Hand-over from my visit to a maker of packing-line equipment. They sell by catalogue to small packing plants where cartons are still stacked by hand. They want a four-axis palletizing robot arm that stands on the floor and comes complete with its gripper. They expect to sell 100 a year. It should cost no more than €24,000 to make, without the control cabinet, which they supply.

**The work**
- It takes one carton at a time from a roller conveyor and stacks it level on a pallet of 1,200 x 1,000 mm, 144 mm high.
- Payload is 50 kg besides the gripper.
- The heaviest cartons are 600 x 400 mm. The smallest are 400 x 300 mm and weigh up to 20 kg. All are 250 to 350 mm high.
- On the pallet they stand tight against each other, within 5 mm of their places.
- Rate: 500 cartons an hour, two shifts a day.

**The place**
- The pick-up point is 1,100 mm from the robot's vertical axis, with the rollers 700 mm above the floor.
- One pallet stands on each side, 90 degrees round from the pick-up. Its centre is 2,050 mm from the axis and its 1,000 mm side lies in line with the arm.
- Finished stacks are up to 1,900 mm above the floor.
- Nothing may rise above 3.2 m, where the ducts hang.
- The foot must stay within 900 mm square.
- The whole robot must weigh less than 1,000 kg, for their workshop crane.
- The hall is dry, with cardboard dust. There is 400 V three-phase and air at 6 bar.

**Other needs**
- Buyers will fit grippers of their own, so the tool mount needs the bolt circle and dowel of ISO 9409-1-125-6-M10.
- If the mains fail, neither arm nor carton may come down. The arm must also stay up while the drive that lifts it is being serviced.

# The design

**From the pallet plan to two strokes**

The far corner of the pallet sets the reach. The smallest carton's centre lies 2,050 + 500 − 150 = 2,400 mm out and 400 mm aside, which is 2,433 mm from the axis. The pick-up is at 1,100 mm, so the tool needs 1,333 mm of radial travel. The first layer puts the gripper's face at 144 + 250 = 394 mm. The last carton must pass over its neighbours, at 1,900 + 350 = 2,250 mm. That is 1,856 mm of height. The waist swings 90 degrees to each side plus 15 for the pallet's corners, 210 in all.

I allow 36 kg for wrist and gripper, so 86 kg hangs at the tool end.

A gantry loses at once, because its posts don't fit on 900 mm square. An arm with geared shoulder and elbow would fit, but 86 x 9.81 x 2.52 m is already 2.1 kN m before the arm's own weight. That means two more large precision reducers, and the cost aim speaks against them. I choose a pantograph whose two feet ride on slides, one horizontal and one vertical, each pushed by a ball screw. Each motor then gives one straight tool movement, and both motors stay in the turret.

The lower arm is 1,265 mm long. The forearm is 1,485 mm with a 270 mm tail behind the elbow, and 1,485 / 270 = 5.5. The tool moves 5.5 times the lift and 6.5 times the reach. I need 1,333 / 6.5 = 205 mm of reach and 1,856 / 5.5 = 337 mm of lift, and provide 250 and 380. A cross link keeps the rear arm parallel to the lower arm; without it the linkage would still swing with both slides held.

A motor could keep the wrist level, but it would add mass at the worst place. Two rods and a triangle at the elbow do it without one.

**What the gain costs in force**

The linkage multiplies force as well. The tool end pushes the lift carriage upward with 86 x 9.81 x 5.5 = 4.6 kN. With the arm's own weight I estimate up to 9.5 kN. A 15 N m servo through a 22:32 belt and a 10 mm lead gives 15 x 32/22 x 2π / 0.01 x 0.87 = 11.9 kN. At 340 mm/s the motor turns at 2,970 rpm, just inside its 3,000.

Reach is loaded by the swing. At 120 degrees a second the tool end pulls outward with 86 x 2.09² x 2.52 = 950 N, or 6.2 kN at the slide. A 10 N m servo gives 7.9 kN rated and 16 kN peak, against an estimated 14.3 kN at worst.

A ball screw runs back under load. The lift screw therefore has its own 32 N m spring brake, which holds 32 x 2π / 0.01 = 20 kN with motor and belt removed. Its thrust support has four angular-contact bearings, three of them in tandem.

**A waist without play**

A slewing ring and pinion is the obvious cheap waist. But 0.3 mm of tooth play at a 150 mm radius becomes 4.9 mm at the far carton, which is the whole placing allowance. I take a hollow cycloidal reducer with 1 arcmin, or 0.7 mm there. Its own bearings carry 8,820 N m. The tool end loads them with 2.1 kN m and the arm with less, so they hold the turret too.

I estimate 800 kg m² at full reach. The 2,500 N m peak gives 3.1 rad/s², so a 90 degree swing takes about 1.4 s. Four ramps of 0.67 s in a 7.2 s cycle make 2,500 x √(2.7 / 7.2) = 1,530 N m, against 1,650 rated. The return is empty, which takes off 50 x 2.43² = 300 kg m²; with its ramps at 0.42 s the mean is 1,380 N m.

The harness goes up through the reducer, which saves a slip ring. With 0.92 m hanging free, half of the 330 degree range twists it 165 / 0.92 = 180 degrees a metre.

**Plates, tubes and two castings**

At 100 a year I want almost no tooling. Pedestal, base, turret and carriages are mostly laser- or flame-cut S235 plate and sawn tube, welded. Milling rail seats on the welded turret would need a large machine. Instead, a 25 mm reach bed and a 20 mm lift column are milled as loose plates, then screwed and dowelled between the 12 mm side frames.

The side swing twists the lower arm. The force is 86 x 3.1 x 2.52 = 670 N on 2.3 m at most, or up to 1.5 kN m. In its 120 x 130 x 5 tube that is 1.5×10⁶ / (2 x 115 x 125 x 5) = 10 MPa. The tube's wall is easy; the welds decide its life. The rear arm has a 6 mm wall, and the forearm is a welded box of 4 and 5 mm sheet.

Plain bushes in the pivots would wear, and the linkage would multiply that play. Each of the seven main pivots gets two taper roller bearings behind lip seals, with a shim for preload. One hub serves all seven, and six share one shaft.

Among the metal parts, only the waist's gear case and the wrist body have shapes that neither plate nor turning gives cheaply. Both are sand-cast A356: a pattern pays at this volume and a die doesn't. Their outsides carry 2 and 1.2 degrees of draft. The side covers are vacuum-formed ABS, the front and rear panels bent 2 mm sheet.

**Holding a carton by its lid**

Cartons stand tight, so clamps and forks have no room. That leaves vacuum, and with 6 bar in the hall an ejector on the gripper needs no pump. As a ramp ends at full reach, 11 m/s² outward and 8 sideways make 13.6. With a friction of 0.5 on board, 50 kg needs 50 x (9.81 + 13.6 / 0.5) = 1,850 N. The 650 x 410 mm foam pad has 84 cups of 42 mm, 0.116 m², so 0.16 bar just holds it. Porous board calls for twice that, so the cups need 0.32 bar, if that can be kept up. A 600 x 400 carton covers them all. Each cup sits behind a 0.8 mm hole, which limits the leak where a small carton leaves foam open. But the vacuum switch sits above these holes, and reads more than a leaky lid leaves in the cups. So the controller clears a swing only at a higher reading: 0.32 bar, and on top of it the loss that pull tests on the leakiest board show.

**Ends of travel, assembly and service**

Each end of each slide has a slow-down switch 55 mm ahead of it and two dampers of 330 J. The controller keeps the forearm below 75 degrees, where the conduit would come near the wrist motor, and a switch stops it at 78.

The base is built first with its reducer and motor, then the turret goes on. The reach slide is built on the bench and slid in. The lift carriage is lowered in with its screw and rear arm, followed by the screw brake, which holds it from then on. Lower arm, forearm, lift motor, wrist, rods and gripper follow; harness and covers come last. A hole in the deck gives a key each reducer screw in turn. The wrist's cables unplug on the deck.

The screw brake can't hold the arm once the lift screw itself is loosened. For that work the lift carriage is driven to 20 mm above its lower end, which puts the pad at 2.28 m, and an M16 bolt in each side frame is taken out, freed of its spacer and turned in again until its head seats. It then stands 19 mm deep in the carriage's edge. A frame's 12 mm are too thin for that thread, so each bolt runs in a 17 mm bush welded into the frame. Either bolt can hold the whole 9.5 kN. Over the 10 mm from the frame's middle to the carriage, that bends its 13.5 mm core with 390 MPa, and an 8.8 bolt yields at 640. At all other times each bolt is drawn tight on its 23 mm spacer, which keeps it clear of the carriage.

**Check**

Not yet in the model below: the back-up for a mains failure, the stronger rear arm and a hold for a jammed lift screw. All three hold up its release, as does sizing the lift screw and its bearings for their life.

- Reach: met, 893 to 2,517 mm. With 250 mm cartons the first layer is reached from 1,600 mm outward, and the nearest centre is at 1,700. At the pick-up the forearm stands at 65 degrees.
- Height: met, 302 to 2,392 mm at the pad's face.
- Waist: met, 330 degrees.
- Headroom: met, about 2.9 m at most (wrist pivot 2,655 mm, guard 250 above it) under the 3.2 m.
- Foot: met, 780 mm square. Drawn in high up, the arm's tail reaches about 1.05 m behind the axis, so the fence must allow for it.
- Mass: to be weighed. I estimated 750 kg; the pieces as drawn add up to about 850.
- Payload of 50 kg: to be tested. The drives' ratings cover the estimated loads, but the grip depends on the buyer's board. The pull tests that set the vacuum limit must come before release.
- Small cartons: to be tested. 20 kg needs 740 N, doubled 1,480 N, from about 40 cups while the others leak; it may need a slower swing.
- 500 an hour: to be tested. Two swings, one of them empty, take 2.6 s of the 7.2 s.
- Placing within 5 mm, and level: to be tested. The rod ends adjust the level.
- Mains failure: met for the arm, as the brakes close without current and the lift screw's holds 20 kN against 9.5. Missed for the carton: the suction valve stays open without current, but the hall's compressor stops too. With no reservoir on the robot, the carton drops when the air runs out. It needs a reservoir behind a non-return valve, and a back-up supply in the cabinet so that the arm can set the carton down before the air is gone. Both have to be sized and paid for.
- Lift drive in service: met for motor and belt, by the screw brake, and for the screw itself, by the two lock bolts. A screw that jams away from their height still needs the arm propped, so there it is missed: a prop, or locks along the whole stroke, must be designed.
- Two shifts in dust: to be tested for the dust, missed for the rear arm. Its weld is the weak spot, at an estimated 30,000 h with 50 kg and 500 cartons an hour, or 7.5 years of 250 days at 16 h. A break there drops the arm, so the joint must be made heavier by a fatigue sum for the robot's whole life, which must take in the lower arm's welds; the lift then carries more. The life of the lift screw's thrust bearings is not settled either. At a steady 9.5 kN they last (47.5 / 9.5)³ = 125 million turns, and a top-layer carton takes 2,400 / 55 = 44, which makes 5,700 h. Screw and bearings must be sized for the real load cycle.
- Supplies and the tool mount's bolt circle and dowel: met, with 400 V servos, an ejector for 6 bar, and six M10 and a 10 mm dowel on 125 mm.
- Cost: not costed. Bought parts and shop hours must still be added up against the €24,000. The passive levelling, screws in place of two reducers, shared pivots and plate work serve it.

design.py (build123d, millimetres) builds the pieces and their assembly, and ends with product, the parts list, where each made piece names the folder of its shop programs. Its other words: bodies: what moves as one, the first standing still; joins: how the copies of a body hold; joints: a tree, each at 0 in the pose drawn; stops: copies that meet at the end of a range; loops: pins that close a linkage; couples: gears, screws, belts and cables; cables: drawn only; order: each copy with the way it comes from, and how far; show: about six seconds of the product at work; stands: false if it is held, hung or bolted down; mounted: what a wall, door or bench holds; yearly: how many are made in a year; spec: the ratings, loads, sizes and flows of such a product; drives: what moves each axis; tools: tool points with their payload; unit: two parts of one bought reducer or screw. Part 1 of 5:

FILE: design.py
"""Four-axis carton palletizer: a pantograph arm on two ball screws, a cycloidal waist and a levelled wrist.

The arm lies in the XZ plane and points to -x; the robot's left side is -y. Flat pieces are built on XY.
Pieces of the arm have X along their link and Z across the robot, toward its left side.
"""

import functools
import math

from build123d import *


def polar(r, degrees, at=(0, 0)):
    return (at[0] + r * math.cos(math.radians(degrees)), at[1] + r * math.sin(math.radians(degrees)))


def ring(r, count, first=0, at=(0, 0)):
    return [polar(r, first + 360 * k / count, at) for k in range(count)]


def grid(x, y, at=(0, 0)):
    return [(at[0] + i * x, at[1] + j * y) for i in (-1, 1) for j in (-1, 1)]


def row(pitch, count):
    return [pitch * (k - (count - 1) / 2) for k in range(count)]


def heading(a, b):
    return math.degrees(math.atan2(b[1] - a[1], b[0] - a[0]))


PITCH = {3: 0.5, 4: 0.7, 5: 0.8, 6: 1, 8: 1.25, 10: 1.5, 12: 1.75, 16: 2, 20: 2.5}  # ISO coarse threads
CLEAR = {3: 3.4, 4: 4.5, 5: 5.5, 6: 6.6, 8: 9, 10: 11, 12: 13.5, 16: 17.5, 20: 22}  # ISO 273 medium
COUNTERBORE = {5: 10, 6: 11, 8: 15, 10: 18, 16: 26}
COUNTERSINK = 2.24  # ISO 10642 head, in thread diameters
LEAD_IN = 0.8
SKIM = 1  # what is milled off a rolled or cut face
DOWEL_PRESS = 0.03  # a dowel's hole is reamed so much under size where it is to stay
SLIP = 0.02  # play of a spigot or pin in its H7 bore
UNIT_PLAY = 0.04  # between the fixed and the turning part of a bought unit
STANDOFF_STUD = {3: 6, 6: 10}

LOWER_ARM, FOREARM = 1265, 1485
GAIN = 5.5  # tool travel for each millimetre of lift; the reach gains one more
TAIL, REAR_DROP = FOREARM / GAIN, LOWER_ARM / GAIN
LINK_UP = 130  # the cross link's pin above the lower arm's foot
FOOT, REAR_FOOT = (-115, 1335), (200, 1195)  # x, z
REACH_RANGE, LIFT_RANGE = (-80, 170), (-100, 280)  # of the carriages
FOLD_LIMIT, FOLD_MARGIN = 75, 3  # low and close in, the controller lets the forearm stand no steeper; so much further a switch stops the arm
FRONT_PIN, REAR_PIN = (-160, 150), (235, 85)  # of the triangle, from the elbow
WRIST_AHEAD = 150
WAIST_TURN, WAIST_RANGE, GRIPPER_TURN = 19, 330, 72

WRIST = tuple((GAIN + 1) * f - GAIN * r for f, r in zip(FOOT, REAR_FOOT))
SPAN = math.dist(FOOT, WRIST)
ARM_ANGLE = heading(FOOT, WRIST) - math.degrees(math.acos((LOWER_ARM**2 + SPAN**2 - FOREARM**2) / (2 * LOWER_ARM * SPAN)))
ELBOW = polar(LOWER_ARM, ARM_ANGLE, FOOT)
FOREARM_ANGLE = heading(WRIST, ELBOW)
TAIL_PIN = polar(TAIL, FOREARM_ANGLE, ELBOW)
LINK_FRONT = polar(LINK_UP, ARM_ANGLE, FOOT)
LINK_REAR = polar(TAIL, FOREARM_ANGLE, LINK_FRONT)

# ---- Pedestal
PLATE = 20
FLOOR_SIZE, FLOOR_CORNER = 780, 40
ANCHOR_HOLE, ANCHOR_STUD, ANCHORS = 24, 50, grid(330, 260) + grid(260, 330)
LEVELLERS, LEVELLER_LENGTH = grid(140, 240), 40
PEDESTAL_SIZE, PEDESTAL_HEIGHT = 490, 480
LEG, LEG_WALL, LEG_CORNER = 80, 4, 10
LEG_LENGTH = PEDESTAL_HEIGHT - 2 * PLATE
LEG_AT = (PEDESTAL_SIZE - LEG) / 2
STRETCHER_WIDTH, STRETCHER_HEIGHT, STRETCHER_WALL, STRETCHER_CORNER, STRETCHER_VENT = 50, 100, 3, 8, 6
STRETCHER_LENGTH = PEDESTAL_SIZE - 2 * LEG
PEDESTAL_TOP_SIZE = 504
PEDESTAL_WELL, BASE_WELL, EARTH_LEDGE = (185, 135), (215, 110), 190  # the waist motor and the harness hang through them
LOOP_R, LOOP_Z, GROMMET_TONGUE = 65, 305, 110  # of the harness's twisting loop
BASE_BOLTS, BASE_DOWELS = grid(LEG_AT, LEG_AT), [(228, 165), (-228, -165)]
DOWEL = 12
BASE_EARTHS, DECK_EARTH = [(70, 207), (-70, 207)], (-135, 60)

# ---- Base
BASE_FLANGE_SIZE, BASE_FLANGE_CUT = 580, 50
BOX_HALF, BOX_FLAT, BOX_WALL, BOX_BEND = 235, 128, 6, 12
BOX_FOOT, BOX_TOP = PEDESTAL_HEIGHT + PLATE, 700
BOX_HEIGHT = BOX_TOP - PLATE - BOX_FOOT
BOX_WINDOW = (184, 90)
PANEL_SIZE, PANEL_SCREWS = (236, 130), grid(104, 52)
SHEET = 2
CONNECTOR_PLATE, CONNECTOR_THREAD, POWER_AT, SIGNAL_AT, AIR_INLET = 6, 32, (-36, 0), (54, 20), (54, -28)
POWER_HOUSING, POWER_FLANGE_T, POWER_CUTOUT, POWER_INSERT, POWER_SCREWS = (113, 43, 29), 4, (82, 35), 14, grid(51.5, 16)  # size 16B of EN 175301-801
G12, G38, G14, G18 = 20.955, 16.662, 13.157, 9.728  # pipe threads, major diameters
NECK_D, NECK_WALL, NECK_HEIGHT = 356, 4, 160
NECK_SCREW_Z, NECK_RELIEF, WAIST_SLOW, WAIST_SWITCH_ANGLE = 30, 4, 45, -90  # the waist is slowed so many degrees before each end
STOP_ANGLE, DOG_ANGLE, STOP_RADIUS = 150, -25, 215
WAIST_MIDDLE = STOP_ANGLE - 180 - WAIST_TURN - DOG_ANGLE
STOP_T, STOP_FOOT, STOP_HEAD, STOP_HEIGHT, STOP_BUFFER_Z = 50, 72, 36, 75, 55
DOG_T, DOG_HEAD, DOG_TONGUE, DOG_SCREWS = 40, (160, 36), 36, (-65, -35, 35, 65)
SWITCH_BLOCK, SWITCH_BLOCK_SCREWS = (40, 64, 25), [(0, -22), (0, 22)]
BUFFER_D, BUFFER_HEIGHT, BUFFER_STUD = 40, 15, 12
SWITCH_D, SWITCH_LENGTH, SWITCH_GAP, THIN_NUT = 12, 36, 2, 6

# ---- Waist drive: a hollow cycloidal reducer of size 200C, whose main bearings carry the turret
REDUCER_D, REDUCER_FLANGE_T, REDUCER_PILOT, REDUCER_SPAN, REDUCER_CIRCLE, REDUCER_RATIO = 347, 57, 284, (-10, 72), 158, 34.86
REDUCER_OUTPUT, REDUCER_FACE, REDUCER_RECESS, REDUCER_BORE = 260, 92, 160, 75
REDUCER_Z, DRIVE_ANGLE = BOX_TOP - SKIM, -120
REDUCER_SCREWS, HUB_SCREWS = ring(REDUCER_CIRCLE, 8, DRIVE_ANGLE + 22.5), [hole for first in (40, 60, 80) for hole in ring(97.5, 3, first)]
MODULE, WHEEL_TEETH, PINION_TEETH, FACE_WIDTH, BACKLASH = 2, 88, 22, 20, 0.15  # the stage before the reducer
DRIVE_AT = (MODULE * (WHEEL_TEETH + PINION_TEETH) / 2, 0)
SHAFT_COLLAR, PINION_HUB, PINION_LENGTH, RETAINER_D, RETAINER_T = (30, 7), 36, 49, 34, 4
CASE_D, CASE_HEIGHT, CASE_FLANGE_T, CASE_INSIDE, CASE_WALL, CASE_FLOOR, CASE_BOSS, CASE_PAD = 340, 62, 14, 282, 8, 12, (184, 30), 138
CASE_Z, CASE_STOCK, CASE_DRAFT, PINION_HOLE = BOX_TOP - PLATE - CASE_HEIGHT, 2, 2, 52
CASE_SCREWS, CASE_DOWELS = ring(REDUCER_CIRCLE, 8)[1:], [polar(REDUCER_CIRCLE, a) for a in (-80, 100)]
GREASE_IN, GREASE_OUT = ring(115, 2, 80)
WHEEL_BEARING, WHEEL_SLEEVE, GUIDE_SEAL = (80, 100, 10), (73, 86, 110), (70, 90, 10)  # bore, outside, length
GUIDE_D, GUIDE_BORE, GUIDE_SPIGOT, GUIDE_COLLAR, GUIDE_COLLAR_T, GUIDE_SCREWS = GUIDE_SEAL[0], 62, 10, 98, 5, ring(43, 4, 45)
DECK_Z, HUB_FOOT = 865, REDUCER_Z + REDUCER_FACE
GUIDE_SINK, GUIDE_LENGTH = 6, HUB_FOOT - CASE_Z
WAIST_HUB_D, WAIST_HUB_BORE, WAIST_HUB_SPIGOT, WAIST_HUB_HEIGHT = 240, 150, 5, DECK_Z - HUB_FOOT
DECK_DOWELS = ring(103, 3)[1:]

# ---- Servo motors: flange, its thickness, bolt circle, hole, pilot, length, shaft and shaft length
SERVO_130 = (130, 12, 145, 9, 110, 245, 22, 55)
SERVO_130_LONG, SERVO_130_HEAVY = ((*SERVO_130[:5], length, *SERVO_130[6:]) for length in (280, 320))
SERVO_80 = (80, 8, 90, 6.6, 70, 160, 19, 35)
MOTOR_SCREWS, MOTOR_PILOT, MOTOR_FLANGE_T = ring(SERVO_130[2] / 2, 4, 45), SERVO_130[4], SERVO_130[1]
BELT_TAKE_UP, SHAFT_KEY = 8, (6, 2.5)  # key: width, height over the shaft

# ---- Carriages
RAIL_Y, RAIL_PITCH, RAIL_GROOVE = 185, 80, 3
RAIL_WIDTH, RAIL_HEIGHT, RAIL_WAIST, RAIL_SINK, BLOCK_HEIGHT, BLOCK_HOLES = 28, 26, 20.5, 12, 45, grid(20, 20)  # profile rail 30
GROOVE_WIDTH, GROOVE_RUN_OUT, GROOVE_CORNER = RAIL_WIDTH + 0.1, 14, 11
REACH_RAIL, LIFT_RAIL = (500, 6), (680, 9)  # length, holes
CARRIAGE_T, CARRIAGE_Y, LUG_T, LUG_Z, LUG_R = 29, 220, 15, 27, 57
STAND, REACH_HALF, REACH_BLOCKS, REACH_BAY = 70, 105, (-55, 55), (56, 100)
LIFT_PLATE_X, LIFT_PLATE_Z, LIFT_BLOCKS, LIFT_GAP = 351, (-55, 210), (0, 150), (150, 70)
LOCK_LENGTH, LOCK_DEPTH, LOCK_UP, LOCK_LIFT = 40, 26, 50, -80  # bolts that lock the lift carriage: length, depth of their holes, height over the rear foot, and the lift at which they meet
LOCK_BUSH = (30, 17)  # diameter, length
LOCK_SPACER = (24, LOCK_LENGTH - LOCK_BUSH[1])
RUNNER_LAND, LIFT_CLAMPS, REACH_CLAMPS = 145, [(-100, 0), (100, 0)], grid(75, 115)
REACH_PLATE_Z = FOOT[1] - STAND - CARRIAGE_T
REACH_SEAT, LIFT_SEAT = REACH_PLATE_Z - BLOCK_HEIGHT, LIFT_PLATE_X + CARRIAGE_T + BLOCK_HEIGHT
REACH_MIDDLE = FOOT[0] + sum(REACH_RANGE) / 2
LIFT_MIDDLE = REAR_FOOT[1] + sum(LIFT_RANGE) / 2 + sum(LIFT_BLOCKS) / 2

# ---- Ends of travel: a slow-down switch before each, and two buffers with their working stroke clear behind it
SWITCH_LEAD, DAMPER_D, DAMPER_HEIGHT, DAMPER_STROKE, DAMPER_STUD = 55, 54, 47, 22, 18
BUFFER_PAD, BUFFER_PAD_Y, REACH_BUFFER_Z = 56, 90, 1303
STRIKER, STRIKER_Y, STRIKER_SCREWS = (40, 94, 60), 203, [(0, -33), (0, 0)]
BUFFER_BLOCK, BUFFER_IN, BLOCK_SIDE_SCREWS, BLOCK_REAR_SCREWS = (88, 70, 25), 41, (38, 73), (24, 52)
LIFT_PLATE_MIDDLE = LIFT_PLATE_X + CARRIAGE_T / 2
REACH_PADS = [FOOT[0] + end + way * (STRIKER[0] / 2 + DAMPER_HEIGHT + PLATE) for end, way in zip(REACH_RANGE, (-1, 1))]  # x of their backs
LIFT_ENDS = [REAR_FOOT[1] + end + edge for end, edge in zip(LIFT_RANGE, LIFT_PLATE_Z)]
REAR_WALL_TOP, BUFFER_BLOCK_Z = LIFT_ENDS[0] - DAMPER_HEIGHT - PLATE, LIFT_ENDS[1] + DAMPER_HEIGHT + BUFFER_BLOCK[2] / 2

# ---- Turret: a welded tub, into which the milled reach bed and lift column are screwed and dowelled
DECK_TOP, DECK_HOLE = DECK_Z + PLATE, 80
LANES, LANE_SIZES = ring(21, 10) + ring(6, 2), (10, 11, 7, 14, 6, 7, 13, 7, 4, 7, 6, 5)  # of the harness, through the guide and both grommets
DECK_FRONT, DECK_REAR, KEY_ACCESS, KEY_ACCESS_AT = -184, 436, 26, polar(REDUCER_CIRCLE, -120)
FRAME_Y, FRAME_T, FRAME_EDGE, FRAME_SILL, FRAME_HORN = 224, 12, 226, 1261, REACH_BUFFER_Z + BUFFER_PAD / 2
FRAME_OUTLINE = [(-120, DECK_TOP), (372, DECK_TOP), (452, 1040, 30), (452, 1764, 20), (FRAME_EDGE + 70, 1764, 30), (FRAME_EDGE, 1700, 12), (FRAME_EDGE, 1270, 20), (REACH_PADS[1] + 25, FRAME_HORN, 12),
                 (REACH_PADS[1], FRAME_HORN), (REACH_PADS[1], FRAME_SILL, 10), (REACH_PADS[0], FRAME_SILL, 10), (REACH_PADS[0], FRAME_HORN), (-342, FRAME_HORN, 35), (-342, 1100, 30)]
FRAME_WINDOWS = [((-20, 1030), 170, 190), ((172, 1030), 76, 190)]
FRAME_SLOT = ((350, 1400), 70, 400)
COVER_POSTS = [(-80, 1184), (400, 1110), (250, 1500), (400, 1540)]
FRONT_WALL_Z, FRONT_WALL_SCREWS, FRONT_POSTS, REAR_POSTS = (1030, 1150, 1196), (-170, -90, 90, 170), [(-55, 1182), (55, 1182)], [(-135, 1280), (135, 1280)]
MIDDLE_WALL_TOP, MIDDLE_WALL_ARCH = 1060, (135, DECK_TOP + 100)
PANEL_LIP_Y, FRONT_LIP_SCREW, REAR_LIP_SCREW = 150, -166, 416
LEG_INSIDE, FRAME_DOWEL, CLAMP_Y = RAIL_Y - 30, 10, 211
BED_T, BED_BAR, BED_SCREWS, BED_DOWELS, BED_CLAMPS = 25, 60, row(90, 6), row(360, 2), (-90, 0, 90)  # from the rail's middle
COLUMN_T, COLUMN_BAR, COLUMN_TOP, COLUMN_SCREWS, COLUMN_DOWELS, COLUMN_CLAMPS = 20, (1195, 1295), 1764, row(105, 7), row(525, 2), (-285, -50, 50, 285)
BED_Z, COLUMN_FACE = REACH_SEAT + RAIL_GROOVE - BED_T, LIFT_SEAT - RAIL_GROOVE
CONDUIT_D, CONDUIT_THREAD, CONDUIT_FOOT = 35, 32, (-20, 118)
ARM_LANES, ARM_LANE_SIZES = [(7, 0), (-6.5, 0), (0.5, 9), (0.5, -9)], (10, 11, 7, 6)  # air, power, encoder and valve
COUPLING, COUPLING_AT, COUPLING_FOOT, COUPLING_SCREWS = (80, 56, 44), (-10, 145), 4, [(-25, 34), (25, 34)]
LIFTING_X, LIFTING_T, EYE_Y, EYE_Z, LIFTING_LUG, LIFTING_LUG_Y = COLUMN_FACE + COLUMN_T, 30, 157, 1838, (44, 40), 130
BOARD, BOARD_SCREWS, BOARD_AT, BOARD_POST = (100, 60, 1.6), grid(45, 25), (-180, 1130), 10
BOARD_SOCKETS = [(x, BOARD[1] / 2) for x in row(20, 4)] + [(0, -BOARD[1] / 2)]  # mouths: four switches, then the trunk

# ---- Ball screws 32 x 10 with DIN 69051 nuts, BK25 and BF25 supports and HTD 8M belts
SCREW_D, SCREW_LEAD, JOURNAL, LOCK_THREAD, DRIVE_END, TAIL_END = 32, 10, 25, 18, 20, 20
NUT_D, NUT_FLANGE, NUT_FLANGE_T, NUT_FLAT = 50, 80, 12, 62
NUT_SCREWS = [polar(32.5, a) for a in (0, 45, 135, 180, 225, 315)]
NUT_BRACKET_T, NUT_BRACKET_R = 40, 44
SUPPORT_HEIGHT, SUPPORT_WIDTH, SUPPORT_SCREW_Y, SUPPORT_SHOULDER, SUPPORT_SINK = 48, 106, 42.5, 22, 11
FIXED_SPAN, THRUST_SPAN, FLOATING_SPAN, TAIL_BEARING, TAIL_GROOVE, INNER_RING = (-47, -5), (-77, -5), (-4.5, 19.5), 15, 23.9, 36
FIXED_SCREWS, THRUST_SCREWS, FLOATING_SCREW, FACE_SCREWS = (-37, -15), (-67, -15), 7.5, [(36, -26), (36, 26)]
REACH_SHOULDER, REACH_THREAD, REACH_SCREW_Z, REACH_NUT, REACH_NUT_LENGTH = -270, 380, BED_Z + SKIM - SUPPORT_HEIGHT, -35, 74
LIFT_SHOULDER, LIFT_THREAD, LIFT_SCREW_X, LIFT_NUT, LIFT_NUT_LENGTH = 1592, 540, 280, 70, 90
SUPPORT_SEAT, PAD_T, PAD_LENGTH, THRUST_DOWEL = 113, 14, 76, 10
LIFT_SCREW_Y = FRAME_Y - PAD_T - SUPPORT_HEIGHT
BRAKE_D, BRAKE_LENGTH, BRAKE_HUB, BRAKE_SCREWS, BRAKE_PLATE_T, BRAKE_END = 120, 60, (42, 8, 34), ring(53, 3), 12, 68
BRAKE_FACE = FLOATING_SPAN[1] + BRAKE_PLATE_T
BELT_PITCH, BELT_TEETH, MOTOR_TEETH, SCREW_TEETH, BELT_CENTRES = 8, 60, 22, 32, 131.38
BELT_WIDTHS, JOURNALS = (20, 30), [LOCK_THREAD - span[0] for span in (FIXED_SPAN, THRUST_SPAN)]  # reach, lift
PULLEY_HUB, PULLEY_HUB_D, PULLEY_FLANGE, PULLEY_RIM, MOTOR_SETBACK = 8, 42, 1.5, 2, 15
FRONT_WALL_X, MIDDLE_WALL_X = REACH_SHOULDER - JOURNALS[0] + MOTOR_SETBACK - FRAME_T, REACH_SHOULDER + REACH_THREAD + FLOATING_SPAN[0] - FRAME_T
SHELF_Z = LIFT_SHOULDER + JOURNALS[1] - MOTOR_SETBACK
RIB_EDGE = [(12, DECK_TOP), (52, 1110), (52, 1610), (42, SHELF_Z)]  # out from the frame, z
REACH_BELT_ANGLE, LIFT_BELT_ANGLE = 189.5, 166  # from the screw to its motor
REACH_MOTOR = polar(BELT_CENTRES, REACH_BELT_ANGLE, (0, REACH_SCREW_Z))  # y, z
LIFT_MOTOR = polar(BELT_CENTRES, LIFT_BELT_ANGLE, (LIFT_SCREW_X, LIFT_SCREW_Y))  # x, y

# ---- Pivots: two 32008 taper roller bearings back to back
SHAFT_D, BEARING_OD, TAPER_WIDTH, SEAL_D, SEAL_WIDTH = 40, 68, 19, 50, 8
HUB_D, HUB_HALF, HUB_BORE, HUB_PLAY = 90, 62, 58, 0.4
BEARING_SEAT = BEARING_OD - 0.04  # P7
CONE_BACK, SHAFT_HALF, SHAFT_THREAD = 52, 78, 30
SHIM = (25, 35, 0.5)  # DIN 988
FORK, CHEEK_T = 65, 20
CAP_D, ELBOW_CAP_D, CAP_T, CAP_SCREWS = 90, 115, 8, ring(35, 4, 45)
CAP_SEAT = FORK + CHEEK_T

# ---- Arms
LOWER_TUBE, LOWER_TUBE_SPAN, LOWER_TUBE_MITRE = (120, 2 * FORK, 5, 10), (285, 1035), -35  # depth, width, wall, corner
REAR_TUBE, REAR_TUBE_SPAN = (80, 2 * FORK, 6, 12), (480, 1306)
TUBE_CAP_T, TUBE_CAP_INSET, TUBE_CAP_VENT = 4, 3, 5
FOOT_CHEEK = [(0, 0, 56), (365, -25, 25), (365, 25, 25), (175, 345, -300)]  # outlines run round circles: x, y, radius
ELBOW_CHEEK = [(0, 0, 68), (-310, 25, 25), (-310, -25, 25)]
REAR_CHEEK = [(0, 0, 58), (170, -340, -300), (520, -45, 30), (780, -55, 20), (780, 12, 20), (REAR_DROP + LINK_UP, 0, 56), (180, 340, -300)]
TAIL_CHEEK = [(0, 0, 58), (-310, 12, 20), (-310, -12, 20)]
LINK_OUTLINE, LINK_T, LINK_Z = [(0, 0, 55), (TAIL / 2, -218, -200), (TAIL, 0, 55), (TAIL / 2, 218, -200)], 10, 46  # its plates pass outside the carriages' lugs
FOREARM_HALF, SIDE_T, STRIP_T, STRIP_BEND, SIDE_LAND = 55, 5, 4, 8, 3
CROWN, CROWN_RISE = 1255, 146
FOREARM_HOLE, FOREARM_HOLE_AT = 36, (735, 10)
TOP_STRIP_START, FITTING_AT, BRACKET_AT, CONDUIT_Z = 62, 130, 1225, 20
GUARD_PATH = [(-47, 1), (-21, 1), (-21, 41), (21, 41), (21, 5)]
GUARD_SCREW, GUARD_TAB, GUARD_LAND = -38, 40, -31
LOWER_GUARD, LOWER_GUARD_SCREWS, LOWER_GUARD_AT = 100, (20, 80), (450, -10, 0)  # place: x, y, angle
UPPER_GUARD, UPPER_GUARD_SCREWS, UPPER_GUARD_AT = 255, (40, 160), (-310, -17, -14)
BRACKET_T, BRACKET_WIDTH, BRACKET_HEIGHT, BRACKET_EYE, BRACKET_HOLE = 5, 56, 76, 46, 42

# ---- Levelling linkage
ROD_Z, ROD_D, ROD_WALL = 114, 34, 3
ROD_END_BORE, ROD_END_WIDTH, ROD_END_LENGTH, ROD_END_THREAD, ROD_END_EYE, ROD_END_BALL = 20, 25, 78, 47, 50, 35  # ISO 12240-4
PLUG_AT, SHORT_PLUG, LONG_PLUG, PLUG_SPIGOT, PLUG_THREAD = 50, 15, 190, 25, 36
TRIANGLE_Z, PIN_LOBE = 133, 34
TRIANGLE_OUTLINE = [(0, 0, 64), (*REAR_PIN, PIN_LOBE), (*FRONT_PIN, PIN_LOBE)]
TRIANGLE_WINDOW = [(55, 62, 10), (125, 88, 6), (-25, 114, 8)]
BALL_BEARING_WIDTH, TRIANGLE_BEARINGS = 15, (100, 134)  # 6008
TRIANGLE_BOSS = (98, TRIANGLE_Z + PLATE)
PIN_SHANK, PIN_FLANGE, PIN_FLANGE_T, PIN_SCREWS, PIN_TIP = 28, 56, 6, ring(21, 3, 90), 4
CIRCLIP_GROOVE, CIRCLIP_SLOT, CIRCLIP_T = 19, 1.3, 1.2  # DIN 471, 20
ANCHOR_WINDOW = 96

# ---- Wrist
DRAFT = 1.2  # the wrist is sand-cast
POT_R, POT_BOTTOM, POT_TOP, POT_INSIDE, POT_PARTING = 90, -70, 70, 76, -35
WRIST_CHEEK_OUT, WRIST_LOBE, UPRIGHT_TOP, UPRIGHT_HALF, SHOULDER_AT = 91, 62, 186, 36, (-52, 110)
STUD_SEAT, STUD_SPIGOT = 85, 10
FOLD_SEAT, FOLD_SPOT = 81, 30  # for the fold switch's nut
GEARHEAD_SEAT, GEARHEAD_RING_TOP, GEARHEAD_RECESS = -50, -22, 150
GEARHEAD_FLANGE, GEARHEAD_FLANGE_T, GEARHEAD_BODY, GEARHEAD_TOP, GEARHEAD_FACE, GEARHEAD_RATIO = 147, 10, 120, 40, -85, 70
GEARHEAD_SCREWS, OUTPUT_D, OUTPUT_SCREWS, OUTPUT_PILOT = ring(67.5, 8, 22.5), 100, ring(36, 6), 50
GEARHEAD_SPANS = [(34, 0, GEARHEAD_TOP - 5), (OUTPUT_D, GEARHEAD_FACE, -UNIT_PLAY)]
PAD_STOCK = 4  # on the valve's pad, where the casting is gated
VALVE_PAD, VALVE, VALVE_Y, VALVE_SCREWS = (94, 44), (44, 84, 32), 18, [(0, -22), (0, 22)]
WRIST_GUARD_WIDTH, WRIST_GUARD_RISE, WRIST_GUARD_ARM, WRIST_GUARD_SCREWS, HOSE_EYE = 60, 60, 215, grid(16, 78), 20
FLANGE_D, FLANGE_T, FLANGE_NECK, FLANGE_FACE = 210, 15, 132, -150
FLANGE_SCREWS, FLANGE_DOWEL, FLANGE_RECESS, FLANGE_WEB = ring(62.5, 6, 30), (62.5, 0), 96, 15  # bolt circle and dowel of ISO 9409-1-125-6-M10

# ---- Gripper
ADAPTER, ADAPTER_CORNER = (260, 200, 15), 20
BEAM, BEAM_SPAN, BEAM_Y = (40, 60, 4, 2), (-215, 265), 75  # width, height, wall, corner
BEAM_BOLTS, BEAM_SCREWS = grid(100, BEAM_Y), grid(220, BEAM_Y, (25, 0))
BEAM_DOWEL = (70, BEAM_Y)  # lets the pad on one way only
SLEEVE_D, SLEEVE_HOLE, SLEEVE_LENGTH = 14, 14.5, BEAM[1] - BEAM[2]
PAD, BODY_T, ORIFICE_T, FOAM_T = (650, 410), 12, 0.5, 25
CUPS = [(x, y) for x in row(50, 12) for y in row(50, 7)]
CUP_D, ORIFICE_D, CHANNEL, CHANNEL_DEPTH, KEY_HOLE = 42, 0.8, 16, 6, 18
EJECTOR, EJECTOR_AT, EJECTOR_SCREWS, EJECTOR_PORT = (48, 124, 64), (-275, 115), [(-16, -50), (16, 50)], 16
EJECTOR_SINK, SILENCER = 24, (50, 70)
BLOW_OFF_AT, VACUUM_SWITCH_AT = (-200, -150), (-75, 150)

# ---- Fittings: thread, its length, across flats, body, height, bore
SIGNAL_SOCKET, AIR_SOCKET, GREASE_VENT = (CONNECTOR_THREAD, 14, 41, 38, 32, 0), (G38, 9, 19, 18, 22, 10), (G18, 7, 13, 10, 12, 0)
CABLE_GLAND = (CONDUIT_THREAD, 12, 36, 34, 28, 0)
CONDUIT_GLAND, BLOW_OFF_FITTING, VACUUM_SWITCH = (CONDUIT_THREAD, 12, 46, 44, 36, 26), (G14, 6, 17, 16, 22, 10), (G18, 6, 17, 16, 44, 0)

# ---- Shell
SHELL_FRONT, SHELL_REAR, SHELL_BOTTOM, SHELL_TOP, SILL = -390, 519, 856, 1825, 1325
SLOT_HALF, SHELL_HALF, COVER_WALL, COVER_ROUND, COVER_EDGE = 183, 305, 4, 80, 20
COVER_DRAFT = 3  # lets the formed sheet off its plug
CHIN, CHIN_FOOT, HEEL, HEEL_FOOT = 1090, -190, 1075, 452
BROW, BROW_TOP = 1604, 65
BEVEL_Y, BEVEL_FRONT, BEVEL_BROW, BEVEL_TOP, BEVEL_BOTTOM, BOTTOM_Y = 255, -130, 215, 1595, 1100, 266
GROOVES, GROOVE_R, GROOVE_DEPTH, GROOVE_LIP = (1146, 1222, 1298), 30, 8, 9
VENTS, VENT_LENGTH, VENT_WIDTH, VENT_CORNER = [(-15, z) for z in (919, 961, 1003)], 225, 20, 7
COVER_SHEET = 5  # thins to the wall as it is drawn
PANEL_HALF, PANEL_LIP = SLOT_HALF - 2, 25
SILL_LIP = (12, 30)  # length and fall of the front panel's lip, which ducks under the lower arm
COVER_POST, COVER_HOLE, FRONT_POST, REAR_POST = 65, 8, FRONT_WALL_X - SHELL_FRONT - SHEET, SHELL_REAR - SHEET - LIFTING_X


# ======== Sketches and features ========


def around(circles):
    """The outline drawn taut round circles (x, y, radius), counter-clockwise; a negative radius is a hollow."""
    touches = []
    for (ax, ay, ar), (bx, by, br) in zip(circles, circles[1:] + circles[:1]):
        out = heading((ax, ay), (bx, by)) - math.degrees(math.acos((ar - br) / math.hypot(bx - ax, by - ay)))
        touches.append((polar(ar, out, (ax, ay)), polar(br, out, (bx, by)), out))
    with BuildSketch() as outline:
        with BuildLine():
            for (x, y, r), (_, arrive, came), (leave, reach, goes) in zip(circles, touches[-1:] + touches, touches):
                turn = (goes - came) % 360 if r > 0 else -((came - goes) % 360)
                ThreePointArc(arrive, polar(r, came + turn / 2, (x, y)), leave)
                Line(leave, reach)
        make_face()
    return outline.sketch


def cornered(corners):
    """A polygon whose corners (x, y) or (x, y, radius) are sharp or round."""
    points = [c[:2] for c in corners]
    clockwise = sum(a[0] * b[1] - a[1] * b[0] for a, b in zip(points, points[1:] + points[:1])) < 0
    with BuildSketch() as outline:
        Polygon(*(points[::-1] if clockwise else points), align=None)
        for x, y, *radius in corners:
            if radius and radius[0]:
                fillet(outline.vertices().sort_by_distance((x, y, 0))[0], radius[0])
    return outline.sketch


def both_sides(half):
    """The corners of an outline that is symmetric about Y, from those on its right."""
    return half + [(-c[0], *c[1:]) for c in half[::-1]]


def bent(path, thickness, radius):
    """The section of a strip bent along its centre line; a corner may carry an inner radius of its own."""
    ways = [heading(a, b) for a, b in zip(path, path[1:])]
    left, right = [], []
    for (x, y, *own), came, goes in zip(path, ways[:1] + ways, ways + ways[-1:]):
        turn = (goes - came + 180) % 360 - 180
        out, inner = thickness / 2 / math.cos(math.radians(turn / 2)), own[0] if own else radius
        left.append((*polar(out, came + turn / 2 + 90, (x, y)), turn and inner + thickness * (turn < 0)))
        right.append((*polar(out, came + turn / 2 - 90, (x, y)), turn and inner + thickness * (turn > 0)))
    return cornered(right + left[::-1])


def tube_section(width, height, wall, corner):
    with BuildSketch() as section:
        RectangleRounded(width, height, corner)
        if corner > wall:
            RectangleRounded(width - 2 * wall, height - 2 * wall, corner - wall, mode=Mode.SUBTRACT)
        else:
            Rectangle(width - 2 * wall, height - 2 * wall, mode=Mode.SUBTRACT)
    return section.sketch


def octagon(half, flat):
    return [(half, -flat), (half, flat), (flat, half), (-flat, half), (-half, flat), (-half, -flat), (-flat, -half), (flat, -half)]


def turned(*corners):
    """Half the section of a round piece, ready to revolve about Z: corners (diameter, z) or (diameter, z, chamfer)."""
    with BuildSketch() as half:
        add(cornered([(c[0] / 2, c[1]) for c in corners]))
        for d, z, *edge in corners:
            if edge:
                chamfer(half.vertices().sort_by_distance((d / 2, z, 0))[0], edge[0])
    return Plane.XZ * half.sketch


def gear_outline(teeth, tip, root, backlash, root_round=0):
    """Involute teeth of 20 degrees between two radii, with one tooth on +X."""
    pitch = MODULE * teeth / 2
    base = pitch * math.cos(math.radians(20))
    roll = lambda r: math.degrees(math.tan(math.acos(base / r)) - math.acos(base / r))
    half = lambda r: 90 / teeth - math.degrees(backlash / 2 / pitch) + roll(pitch) - roll(max(r, base))
    start = max(base, root)
    radii = [start + (tip - start) * (k / 5) ** 1.5 for k in range(6)]
    with BuildSketch() as wheel:
        with BuildLine():
            for a in (360 * k / teeth for k in range(teeth)):
                for way in (-1, 1):
                    Spline(*[polar(r, a + way * half(r)) for r in radii])
                    if root < start:
                        Line(polar(root, a + way * half(root)), polar(start, a + way * half(root)))
                ThreePointArc(polar(tip, a - half(tip)), polar(tip, a), polar(tip, a + half(tip)))
                ThreePointArc(polar(root, a + half(root)), polar(root, a + 180 / teeth), polar(root, a + 360 / teeth - half(root)))
        make_face()
        if root_round:
            fillet(wheel.vertices().filter_by(lambda corner: math.hypot(corner.X, corner.Y) < root + 0.01), root_round)
    return wheel.sketch


UP, DOWN = (Align.CENTER, Align.CENTER, Align.MIN), (Align.CENTER, Align.CENTER, Align.MAX)
CENTRE = [(0, 0)]


def top(z):
    return Plane.XY.offset(z)


def underside(z=0):
    """A face that looks down; points on it keep their x and y."""
    return Plane((0, 0, z), x_dir=(1, 0, 0), z_dir=(0, 0, -1))


def leg_face(y):
    """The face of a bent strip's leg that looks along +Y; its y is the piece's -z."""
    return Plane((0, y, 0), x_dir=(1, 0, 0), z_dir=(0, 1, 0))


def spots(face, points):
    turned_over = face.z_dir.Z < -0.99
    return [face.location * Pos(x, -y if turned_over else y) for x, y in points]


def holes(face, points, d, depth):
    with Locations(*spots(face, points)):
        Cylinder(d / 2, depth, align=DOWN, mode=Mode.SUBTRACT)


def tapped(face, points, d, depth):
    """Blind threads, drilled three pitches deeper."""
    holes(face, points, d, depth)
    holes(face, points, d - PITCH[d], depth + 3 * PITCH[d])


def counterbored(face, points, d, sink, depth):
    holes(face, points, CLEAR[d], depth)
    holes(face, points, COUNTERBORE[d], sink)


def flared(face, points, d, mouth):
    """A 90 degree mouth on holes: a lead-in or a countersink."""
    with Locations(*spots(face, points)):
        Cone(d / 2, mouth / 2, (mouth - d) / 2, align=DOWN, mode=Mode.SUBTRACT)


def countersunk(face, points, d, depth):
    holes(face, points, CLEAR[d], depth)
    flared(face, points, CLEAR[d], COUNTERSINK * d)


def seat(face, points, d, depth):
    """A bored or reamed hole with its lead-in."""
    holes(face, points, d, depth)
    flared(face, points, d, d + 2 * LEAD_IN)


def motor_holes(at, angle):
    """Slots for a 130 servo that slides along the angle to tension its belt."""
    with BuildSketch() as slots:
        with Locations(at):
            SlotCenterToCenter(BELT_TAKE_UP, MOTOR_PILOT + 0.4, rotation=angle)
            with Locations(*MOTOR_SCREWS):
                SlotCenterToCenter(BELT_TAKE_UP, CLEAR[8], rotation=angle)
    return slots.sketch


# ======== Pedestal and base ========


def make_floor_plate():
    with BuildPart() as plate:
        with BuildSketch():
            RectangleRounded(FLOOR_SIZE, FLOOR_SIZE, FLOOR_CORNER)
        extrude(amount=PLATE)
        holes(top(PLATE), ANCHORS, ANCHOR_HOLE, PLATE)
        holes(top(PLATE), LEVELLERS, 16, PLATE)
    return plate.part


def make_leg():
    with BuildPart() as leg:
        extrude(tube_section(LEG, LEG, LEG_WALL, LEG_CORNER), LEG_LENGTH)
    return leg.part


def make_stretcher():
    with BuildPart() as tube:
        extrude(Plane.YZ * tube_section(STRETCHER_WIDTH, STRETCHER_HEIGHT, STRETCHER_WALL, STRETCHER_CORNER), STRETCHER_LENGTH / 2, both=True)
        holes(underside(-STRETCHER_HEIGHT / 2), CENTRE, STRETCHER_VENT, STRETCHER_WALL)
    return tube.part


def make_pedestal_top():
    """The tongue in its well holds the standing end of the harness's loop."""
    with BuildPart() as plate:
        with BuildSketch():
            RectangleRounded(PEDESTAL_TOP_SIZE, PEDESTAL_TOP_SIZE, LEG_CORNER)
            add(cornered([(*c, 20) for c in octagon(*PEDESTAL_WELL)]), mode=Mode.SUBTRACT)
            SlotCenterPoint((0, 2 * LOOP_R + 30), (0, 2 * LOOP_R), GROMMET_TONGUE)
        extrude(amount=PLATE)
        holes(top(PLATE), [(0, 2 * LOOP_R)], DECK_HOLE, PLATE)
        holes(top(PLATE), BASE_BOLTS, 20, PLATE)
        holes(top(PLATE), BASE_DOWELS, DOWEL - DOWEL_PRESS, PLATE)
    return plate.part


def make_base_flange():
    with BuildPart() as plate:
        with BuildSketch():
            add(cornered([(*c, 10) for c in octagon(BASE_FLANGE_SIZE / 2, BASE_FLANGE_SIZE / 2 - BASE_FLANGE_CUT)]))
            add(cornered([(x, min(y, EARTH_LEDGE), 20) for x, y in octagon(*BASE_WELL)]), mode=Mode.SUBTRACT)
        extrude(amount=PLATE)
        holes(top(PLATE), BASE_BOLTS, CLEAR[20], PLATE)
        holes(top(PLATE), BASE_DOWELS, DOWEL + SLIP, PLATE)
        holes(top(PLATE), BASE_EARTHS, 6, PLATE)
    return plate.part


WALL_LINE = octagon(BOX_HALF - BOX_WALL / 2, BOX_FLAT - BOX_WALL / 2 * math.tan(math.pi / 8))
WALL_PATH = [(WALL_LINE[5][0], 0), *WALL_LINE[5:], WALL_LINE[0], (WALL_LINE[0][0], 0)]
WALL_FACE = Plane((0, -BOX_HALF, BOX_HEIGHT / 2), x_dir=(1, 0, 0), z_dir=(0, -1, 0))


def make_base_wall():
    """Half of the eight-sided box, with its service window."""
    with BuildPart() as wall:
        extrude(bent(WALL_PATH, BOX_WALL, BOX_BEND), BOX_HEIGHT)
        with BuildSketch(WALL_FACE):
            RectangleRounded(*BOX_WINDOW, 12)
        extrude(amount=-BOX_WALL, mode=Mode.SUBTRACT)
        holes(WALL_FACE, PANEL_SCREWS, 6, BOX_WALL)
    return wall.part


STOP_PLACE, SWITCH_PLACE = (Rot(0, 0, a) * Pos(STOP_RADIUS, 0) for a in (STOP_ANGLE, STOP_ANGLE - 180))
DRIVE_PLACE, DOG_PLACE = Rot(0, 0, DRIVE_ANGLE), Rot(0, 0, DOG_ANGLE) * Pos(STOP_RADIUS, 0)


def on(place, points):
    return [tuple((place * Pos(*p)).position)[:2] for p in points]


def make_base_top():
    with BuildPart() as plate:
        extrude(cornered([(*c, BOX_BEND + BOX_WALL) for c in octagon(BOX_HALF, BOX_FLAT)]), PLATE)
        holes(top(PLATE), CENTRE, REDUCER_D + 1, SKIM)
        seat(top(PLATE - SKIM), CENTRE, REDUCER_PILOT + 0.05, PLATE)
        holes(top(PLATE), REDUCER_SCREWS, 16, PLATE)
        holes(top(PLATE), on(DRIVE_PLACE, CASE_SCREWS), 8, PLATE)
        holes(top(PLATE), on(DRIVE_PLACE, CASE_DOWELS), 8 + SLIP, PLATE)
        holes(top(PLATE), on(SWITCH_PLACE, SWITCH_BLOCK_SCREWS), 6, PLATE)
        holes(top(PLATE), on(SWITCH_PLACE, CENTRE), SWITCH_D + 2, PLATE)
    return plate.part


NECK_FACES = [Plane((*polar(NECK_D / 2, a), NECK_SCREW_Z), x_dir=(0, 0, 1), z_dir=(*polar(1, a), 0)) for a in (0, 120, 240)]
RELIEF_HALF = 180 - WAIST_RANGE / 2 + WAIST_SLOW


def make_neck():
    """A guard round the reducer. The switch in the deck loses its rim over the relief, and the waist is slowed."""
    with BuildPart() as neck:
        with BuildSketch():
            Circle(NECK_D / 2)
            Circle(NECK_D / 2 - NECK_WALL, mode=Mode.SUBTRACT)
        extrude(amount=NECK_HEIGHT)
        extrude(top(NECK_HEIGHT) * cornered(CENTRE + [polar(NECK_D, a) for a in row(RELIEF_HALF, 3)]), -NECK_RELIEF, mode=Mode.SUBTRACT)
        for face in NECK_FACES:
            holes(face, CENTRE, 5, NECK_WALL + 1)
    return neck.part


def make_base_panel():
    with BuildPart() as panel:
        with BuildSketch():
            RectangleRounded(*PANEL_SIZE, 4)
        extrude(amount=SHEET)
        holes(top(SHEET), PANEL_SCREWS, CLEAR[6], SHEET)
    return panel.part


def make_connector_plate():
    with BuildPart() as plate:
        with BuildSketch():
            RectangleRounded(*PANEL_SIZE, 4)
            with Locations(POWER_AT):
                RectangleRounded(*POWER_CUTOUT, 3, mode=Mode.SUBTRACT)
        extrude(amount=CONNECTOR_PLATE)
        for points, d in ((PANEL_SCREWS, CLEAR[6]), (on(Pos(*POWER_AT), POWER_SCREWS), 4), ([SIGNAL_AT], CONNECTOR_THREAD), ([AIR_INLET], G38)):
            holes(top(CONNECTOR_PLATE), points, d, CONNECTOR_PLATE)
    return plate.part


STOP_FLANKS = [Plane((way * STOP_HEAD / 2, STOP_BUFFER_Z, STOP_T / 2), x_dir=(0, 1, 0), z_dir=(way, 0, 0)) for way in (-1, 1)]


def make_stop_block():
    """Welded to the base, with a buffer on each flank; the turret's dog meets them just past the ends of the waist's range."""
    half = [(STOP_FOOT / 2, 0), (STOP_FOOT / 2, 10), (STOP_HEAD / 2, STOP_BUFFER_Z - BUFFER_D / 2 - 5, 10), (STOP_HEAD / 2, STOP_HEIGHT)]
    with BuildPart() as block:
        extrude(cornered(both_sides(half)), STOP_T)
        holes(STOP_FLANKS[0], CENTRE, 8, STOP_HEAD)
    return block.part


def make_switch_block():
    with BuildPart() as block:
        Box(*SWITCH_BLOCK, align=UP)
        counterbored(top(SWITCH_BLOCK[2]), SWITCH_BLOCK_SCREWS, 6, 7, SWITCH_BLOCK[2])
        holes(top(SWITCH_BLOCK[2]), CENTRE, SWITCH_D, SWITCH_BLOCK[2])
    return block.part


DOG_LENGTH = DECK_Z - BOX_TOP - SWITCH_BLOCK[2] - THIN_NUT - 2 * SWITCH_GAP
DOG_HOLES = [(x, -DOG_T / 2) for x in DOG_SCREWS]


def dog_outline(stock=0):
    width, height = DOG_HEAD
    return cornered(both_sides([(DOG_TONGUE / 2, -DOG_LENGTH, 3), (DOG_TONGUE / 2, -height, 20), (width / 2, -height, 6), (width / 2, stock)]))


def make_stop_dog():
    """Its wide head is screwed under the deck. In a crash at full speed the tongue bends, takes the energy, and is renewed."""
    with BuildPart() as dog:
        extrude(dog_outline(), DOG_T)
        tapped(leg_face(0), DOG_HOLES, 16, 24)
    return dog.part


CASE_SPAN = (-CASE_STOCK, CASE_HEIGHT + CASE_STOCK)


def case_corner(d, z, way=-1):
    """On a drafted wall of the gear case, whose diameter is given at the parting."""
    return (d / 2 + way * (CASE_SPAN[1] - z) * math.tan(math.radians(CASE_DRAFT)), z)


def gear_room():
    (low, high), (boss_d, boss_top), bore = CASE_SPAN, CASE_BOSS, GUIDE_D + 4
    with BuildPart() as room:
        revolve(Plane.XZ * cornered([(0, low), case_corner(bore, low), case_corner(bore, boss_top), (*case_corner(boss_d, boss_top, 1), 3), (*case_corner(boss_d, CASE_FLOOR, 1), 5),
                                     (*case_corner(CASE_INSIDE, CASE_FLOOR), 5), case_corner(CASE_INSIDE, high), (0, high)]), Axis.Z)
    return room.part


def gear_casting():
    """Parted at its flange, with stock on both faces."""
    (low, high), shoulder, wall = CASE_SPAN, CASE_HEIGHT - CASE_FLANGE_T, CASE_INSIDE + 2 * CASE_WALL
    with BuildPart() as casting:
        revolve(Plane.XZ * cornered([(0, low), case_corner(wall, low), (*case_corner(wall, shoulder), 2), case_corner(CASE_D, shoulder), case_corner(CASE_D, high), (0, high)]), Axis.Z)
        with BuildSketch(top(high)):
            with Locations(DRIVE_AT):
                RectangleRounded(CASE_PAD, CASE_PAD, 18)
        extrude(amount=low - high, taper=CASE_DRAFT)
        add(gear_room(), mode=Mode.SUBTRACT)
    return casting.part


WHEEL_BEARING_Z, CASE_SCREW_SEAT = CASE_BOSS[1] - WHEEL_BEARING[2], CASE_HEIGHT - CASE_FLANGE_T + CASE_STOCK
MOTOR_THREADS = on(Pos(*DRIVE_AT), MOTOR_SCREWS)
CASE_BORES = [(WHEEL_BEARING[1] - 7, WHEEL_BEARING[2] + 4), (GUIDE_SEAL[1] - 10, CASE_BOSS[1])]  # under the bearing, and behind the seal: diameter, depth


def make_gear_case():
    """Carries the waist motor and shuts the gears in with the reducer's grease; its flange is laid in liquid gasket."""
    boss = top(CASE_BOSS[1])
    with BuildPart() as case:
        add(gear_casting())
        split(bisect_by=top(0))
        split(bisect_by=top(CASE_HEIGHT), keep=Keep.BOTTOM)
        seat(boss, CENTRE, WHEEL_BEARING[1], WHEEL_BEARING[2])
        for d, depth in CASE_BORES:
            holes(boss, CENTRE, d, depth)
        holes(top(CASE_HEIGHT), CASE_SCREWS, CLEAR[8], CASE_FLANGE_T)
        holes(top(CASE_HEIGHT), CASE_DOWELS, 8 - DOWEL_PRESS, CASE_FLANGE_T)
        holes(underside(), CASE_SCREWS, COUNTERBORE[8], CASE_SCREW_SEAT)
        seat(underside(), CENTRE, GUIDE_SEAL[1] - 0.04, GUIDE_SEAL[2])
        seat(underside(), [DRIVE_AT], MOTOR_PILOT + 0.05, 5)
        holes(underside(), [DRIVE_AT], PINION_HOLE, CASE_BOSS[1])
        tapped(underside(), MOTOR_THREADS, 8, 20)
        holes(underside(), [GREASE_IN], 6, CASE_FLOOR)
        holes(underside(), [GREASE_OUT], G18, CASE_FLOOR)
    return case.part


def make_pinion():
    pitch = MODULE * PINION_TEETH / 2
    with BuildPart() as pinion:
        Cylinder(PINION_HUB / 2, PINION_LENGTH, align=UP)
        extrude(top(PINION_LENGTH - FACE_WIDTH) * gear_outline(PINION_TEETH, pitch + MODULE, pitch - 1.25 * MODULE, BACKLASH, 0.45 * MODULE), FACE_WIDTH)
        keyed_bore(SERVO_130[6], 0, PINION_LENGTH)
        flared(underside(), CENTRE, SERVO_130[6], SERVO_130[6] + 2)
    return pinion.part


def make_pinion_retainer():
    with BuildPart() as disc:
        revolve(turned((CLEAR[8], 0), (RETAINER_D, 0, 0.5), (RETAINER_D, RETAINER_T, 0.5), (CLEAR[8], RETAINER_T)), Axis.Z)
    return disc.part


def make_harness_guide():
    """Turns with the reducer's output and leads the harness dry through it; the gear case's seal runs on its lower end."""
    spigot = REDUCER_BORE - 2 * SLIP
    with BuildPart() as tube:
        revolve(turned((GUIDE_BORE, -GUIDE_LENGTH, 2), (GUIDE_D, -GUIDE_LENGTH, 1.5), (GUIDE_D, -GUIDE_SPIGOT), (spigot, -GUIDE_SPIGOT, LEAD_IN), (spigot, 0), (GUIDE_COLLAR, 0),
                       (GUIDE_COLLAR, GUIDE_COLLAR_T, 0.5), (GUIDE_BORE, GUIDE_COLLAR_T, 2)), Axis.Z)
        holes(top(GUIDE_COLLAR_T), GUIDE_SCREWS, CLEAR[4], GUIDE_COLLAR_T)
    return tube.part


def make_waist_hub():
    """Stands on the reducer's output and carries the deck."""
    spigot = REDUCER_RECESS - 2 * SLIP
    with BuildPart() as hub:
        revolve(turned((WAIST_HUB_BORE, -WAIST_HUB_SPIGOT, 1), (spigot, -WAIST_HUB_SPIGOT, 1), (spigot, 0), (WAIST_HUB_D, 0, 1),
                       (WAIST_HUB_D, WAIST_HUB_HEIGHT, 1), (WAIST_HUB_BORE, WAIST_HUB_HEIGHT, 1)), Axis.Z)
        holes(top(WAIST_HUB_HEIGHT), HUB_SCREWS, CLEAR[16], WAIST_HUB_HEIGHT)
        holes(top(WAIST_HUB_HEIGHT), DECK_DOWELS, DOWEL - DOWEL_PRESS, 21)
    return hub.part


# ======== Turret ========

FRONT_LIP_SCREWS, REAR_LIP_SCREWS = ([(x, -PANEL_LIP_Y), (x, PANEL_LIP_Y)] for x in (FRONT_LIP_SCREW, REAR_LIP_SCREW))
WAIST_SWITCH, DECK_DOG_HOLES = polar(NECK_D / 2 - NECK_WALL / 2, WAIST_SWITCH_ANGLE), on(DOG_PLACE, [(0, y) for y in DOG_SCREWS])
BRAKE_ACCESS = [(LIFT_SCREW_X + y, LIFT_SCREW_Y + x) for x, y in BRAKE_SCREWS]

def foot_holes(along):
    """In the foot of a screw's support: along the screw, and across it."""
    return [(z, way * SUPPORT_SCREW_Y) for z in along for way in (-1, 1)]


FIXED_HOLES, THRUST_HOLES, THRUST_DOWELS, FLOATING_HOLES = (foot_holes(along) for along in (FIXED_SCREWS, THRUST_SCREWS, [sum(THRUST_SCREWS) / 2], [FLOATING_SCREW]))
# In the side frames: x, z
LIMIT_SWITCHES = ([(FOOT[0] + end + way * (REACH_HALF - SWITCH_LEAD), REACH_PLATE_Z + 10) for end, way in zip(REACH_RANGE, (-1, 1))]
                  + [(LIFT_PLATE_MIDDLE, end - way * SWITCH_LEAD) for end, way in zip(LIFT_ENDS, (-1, 1))])
FRAME_SCREWS, FRAME_DOWELS = ([(REACH_MIDDLE + s, BED_Z + BED_T / 2) for s in bed] + [(COLUMN_FACE + COLUMN_T / 2, LIFT_MIDDLE + s) for s in column]
                              for bed, column in ((BED_SCREWS, COLUMN_SCREWS), (BED_DOWELS, COLUMN_DOWELS)))
BUFFER_SCREWS, BOARD_POSTS = [(COLUMN_FACE - x, BUFFER_BLOCK_Z) for x in BLOCK_SIDE_SCREWS], on(Pos(*BOARD_AT), BOARD_SCREWS)
LOCK_HOLES = [(LIFT_PLATE_MIDDLE, REAR_FOOT[1] + LOCK_UP + LOCK_LIFT)]
SUPPORT_THREADS, SUPPORT_DOWELS = ([(LIFT_SCREW_X + y, LIFT_SHOULDER - z) for z, y in points] for points in (THRUST_HOLES + on(Pos(LIFT_THREAD, 0), FLOATING_HOLES), THRUST_DOWELS))


def make_deck():
    """As the waist is turned, one hole gives a key each of the reducer's screws; three small ones serve the screw brake."""
    edge, waist = FRAME_Y + FRAME_T, SLOT_HALF - 5
    half = [(DECK_FRONT, waist, 10), (FRAME_OUTLINE[0][0], edge, 10), (FRAME_OUTLINE[1][0] + 6, edge, 10), (DECK_REAR, waist, 10)]
    with BuildPart() as deck:
        with BuildSketch():
            add(cornered(half + [(x, -y, r) for x, y, r in half[::-1]]))
            Circle(DECK_HOLE / 2, mode=Mode.SUBTRACT)
        extrude(amount=PLATE)
        for points, d in ((HUB_SCREWS + DECK_DOG_HOLES, CLEAR[16]), (DECK_DOWELS, DOWEL + SLIP), ([KEY_ACCESS_AT], KEY_ACCESS), (BRAKE_ACCESS, 8), ([WAIST_SWITCH], SWITCH_D),
                          (FRONT_LIP_SCREWS + REAR_LIP_SCREWS + [DECK_EARTH], 6), (on(Pos(*COUPLING_AT), COUPLING_SCREWS), 5)):
            holes(top(PLATE), points, d, PLATE)
    return deck.part


def make_side_frame():
    """The same plate on both sides; the left one carries the switches and their board, the right one the lift screw."""
    with BuildPart() as frame:
        with BuildSketch():
            add(cornered(FRAME_OUTLINE))
            for at, length, height in FRAME_WINDOWS:
                with Locations(at):
                    RectangleRounded(length, height, 30, mode=Mode.SUBTRACT)
            with Locations(FRAME_SLOT[0]):
                SlotOverall(FRAME_SLOT[2], FRAME_SLOT[1], rotation=90, mode=Mode.SUBTRACT)
        extrude(amount=FRAME_T)
        for points, d in ((COVER_POSTS, 6), (LIMIT_SWITCHES, SWITCH_D), (BUFFER_SCREWS, CLEAR[12]), (BOARD_POSTS, 3), (FRAME_SCREWS, CLEAR[10]), (FRAME_DOWELS, FRAME_DOWEL + SLIP),
                          (SUPPORT_THREADS, 10), (SUPPORT_DOWELS, THRUST_DOWEL - DOWEL_PRESS), (LOCK_HOLES, LOCK_BUSH[0] + HUB_PLAY)):
            holes(top(FRAME_T), points, d, FRAME_T)
    return frame.part


def make_frame_rib():
    """Stiffens the right frame behind the lift screw, whose thrust acts beside the plate."""
    with BuildPart() as rib:
        extrude(cornered([(0, RIB_EDGE[0][1]), *RIB_EDGE, (0, RIB_EDGE[-1][1])]), FRAME_T)
    return rib.part


FRONT_WALL_HOLES = [(y, BED_Z + BED_T / 2) for y in FRONT_WALL_SCREWS]


def make_front_wall():
    """Screwed to the front of the reach bed; it carries the reach motor and the front lifting eyes."""
    (low, beam, high), left, right = FRONT_WALL_Z, REACH_MOTOR[0] - 76, REACH_MOTOR[0] + 76
    with BuildPart() as wall:
        with BuildSketch():
            add(cornered([(left, low, 10), (right, low, 10), (right, beam, 15), (RAIL_Y, beam, 10), (RAIL_Y, high, 3), (left, high, 10)]))
            add(motor_holes(REACH_MOTOR, REACH_BELT_ANGLE), mode=Mode.SUBTRACT)
        extrude(amount=FRAME_T)
        holes(top(FRAME_T), FRONT_WALL_HOLES, CLEAR[10], FRAME_T)
        holes(top(FRAME_T), FRONT_POSTS, 6, FRAME_T)
    return wall.part


TAIL_HOLES = [(y, REACH_SCREW_Z - x) for x, y in FACE_SCREWS]


def make_middle_wall():
    """Braces the frames. The reach screw's floating support finds its own place in the wide holes of the post."""
    notch = NUT_D / 2 + 2
    half = [(notch, REACH_SCREW_Z - notch, 24), (notch, REACH_SCREW_Z + 10, 3), (55, REACH_SCREW_Z + 10, 10), (55, MIDDLE_WALL_TOP, 15), (FRAME_Y, MIDDLE_WALL_TOP), (FRAME_Y, DECK_TOP),
            (MIDDLE_WALL_ARCH[0], DECK_TOP), (*MIDDLE_WALL_ARCH, 30)]
    with BuildPart() as wall:
        extrude(cornered(both_sides(half)), FRAME_T)
        holes(top(FRAME_T), TAIL_HOLES, CLEAR[10], FRAME_T)
    return wall.part


def make_rear_wall():
    """Braces the frames behind the lift screw, and carries the lift's lower buffers."""
    with BuildPart() as wall:
        Box(2 * FRAME_Y, REAR_WALL_TOP - DECK_TOP, FRAME_T, align=(Align.CENTER, Align.MIN, Align.MIN))
    return wall.part


def rail_edges(thickness):
    return [Plane((0, way * FRAME_Y, thickness / 2), x_dir=(1, 0, 0), z_dir=(0, way, 0)) for way in (-1, 1)]


def both_legs(along, y):
    return [(x, way * y) for way in (-1, 1) for x in along]


def rail_seats(thickness, rail, screws, dowels, clamps):
    """Both rails' grooves and both edges are milled in one set-up, on the loose plate."""
    length, count = rail
    with BuildSketch(top(thickness)) as grooves:
        with Locations(*both_legs([0], RAIL_Y)):
            RectangleRounded(length + 2 * GROOVE_RUN_OUT, GROOVE_WIDTH, GROOVE_CORNER)
    extrude(grooves.sketch, -RAIL_GROOVE, mode=Mode.SUBTRACT)
    holes(top(thickness), both_legs(row(RAIL_PITCH, count), RAIL_Y), 8, thickness)
    holes(top(thickness), both_legs(clamps, CLAMP_Y), CLEAR[8], thickness)
    for edge in rail_edges(thickness):
        tapped(edge, [(x, 0) for x in screws], 10, 20)
        holes(edge, [(x, 0) for x in dowels], FRAME_DOWEL - DOWEL_PRESS, 18)


BED_FRONT = Plane((-REACH_RAIL[0] / 2, 0, BED_T / 2), x_dir=(0, 1, 0), z_dir=(-1, 0, 0))
BED_HOLES = on(Pos(REACH_SHOULDER - REACH_MIDDLE, 0), FIXED_HOLES)


def bed_outline(stock=0):
    end = REACH_RAIL[0] / 2
    return Rot(0, 0, -90) * cornered(both_sides([(FRAME_Y + stock, -end - stock), (FRAME_Y + stock, end), (LEG_INSIDE, end, 3), (LEG_INSIDE, BED_BAR - end, 12)]))
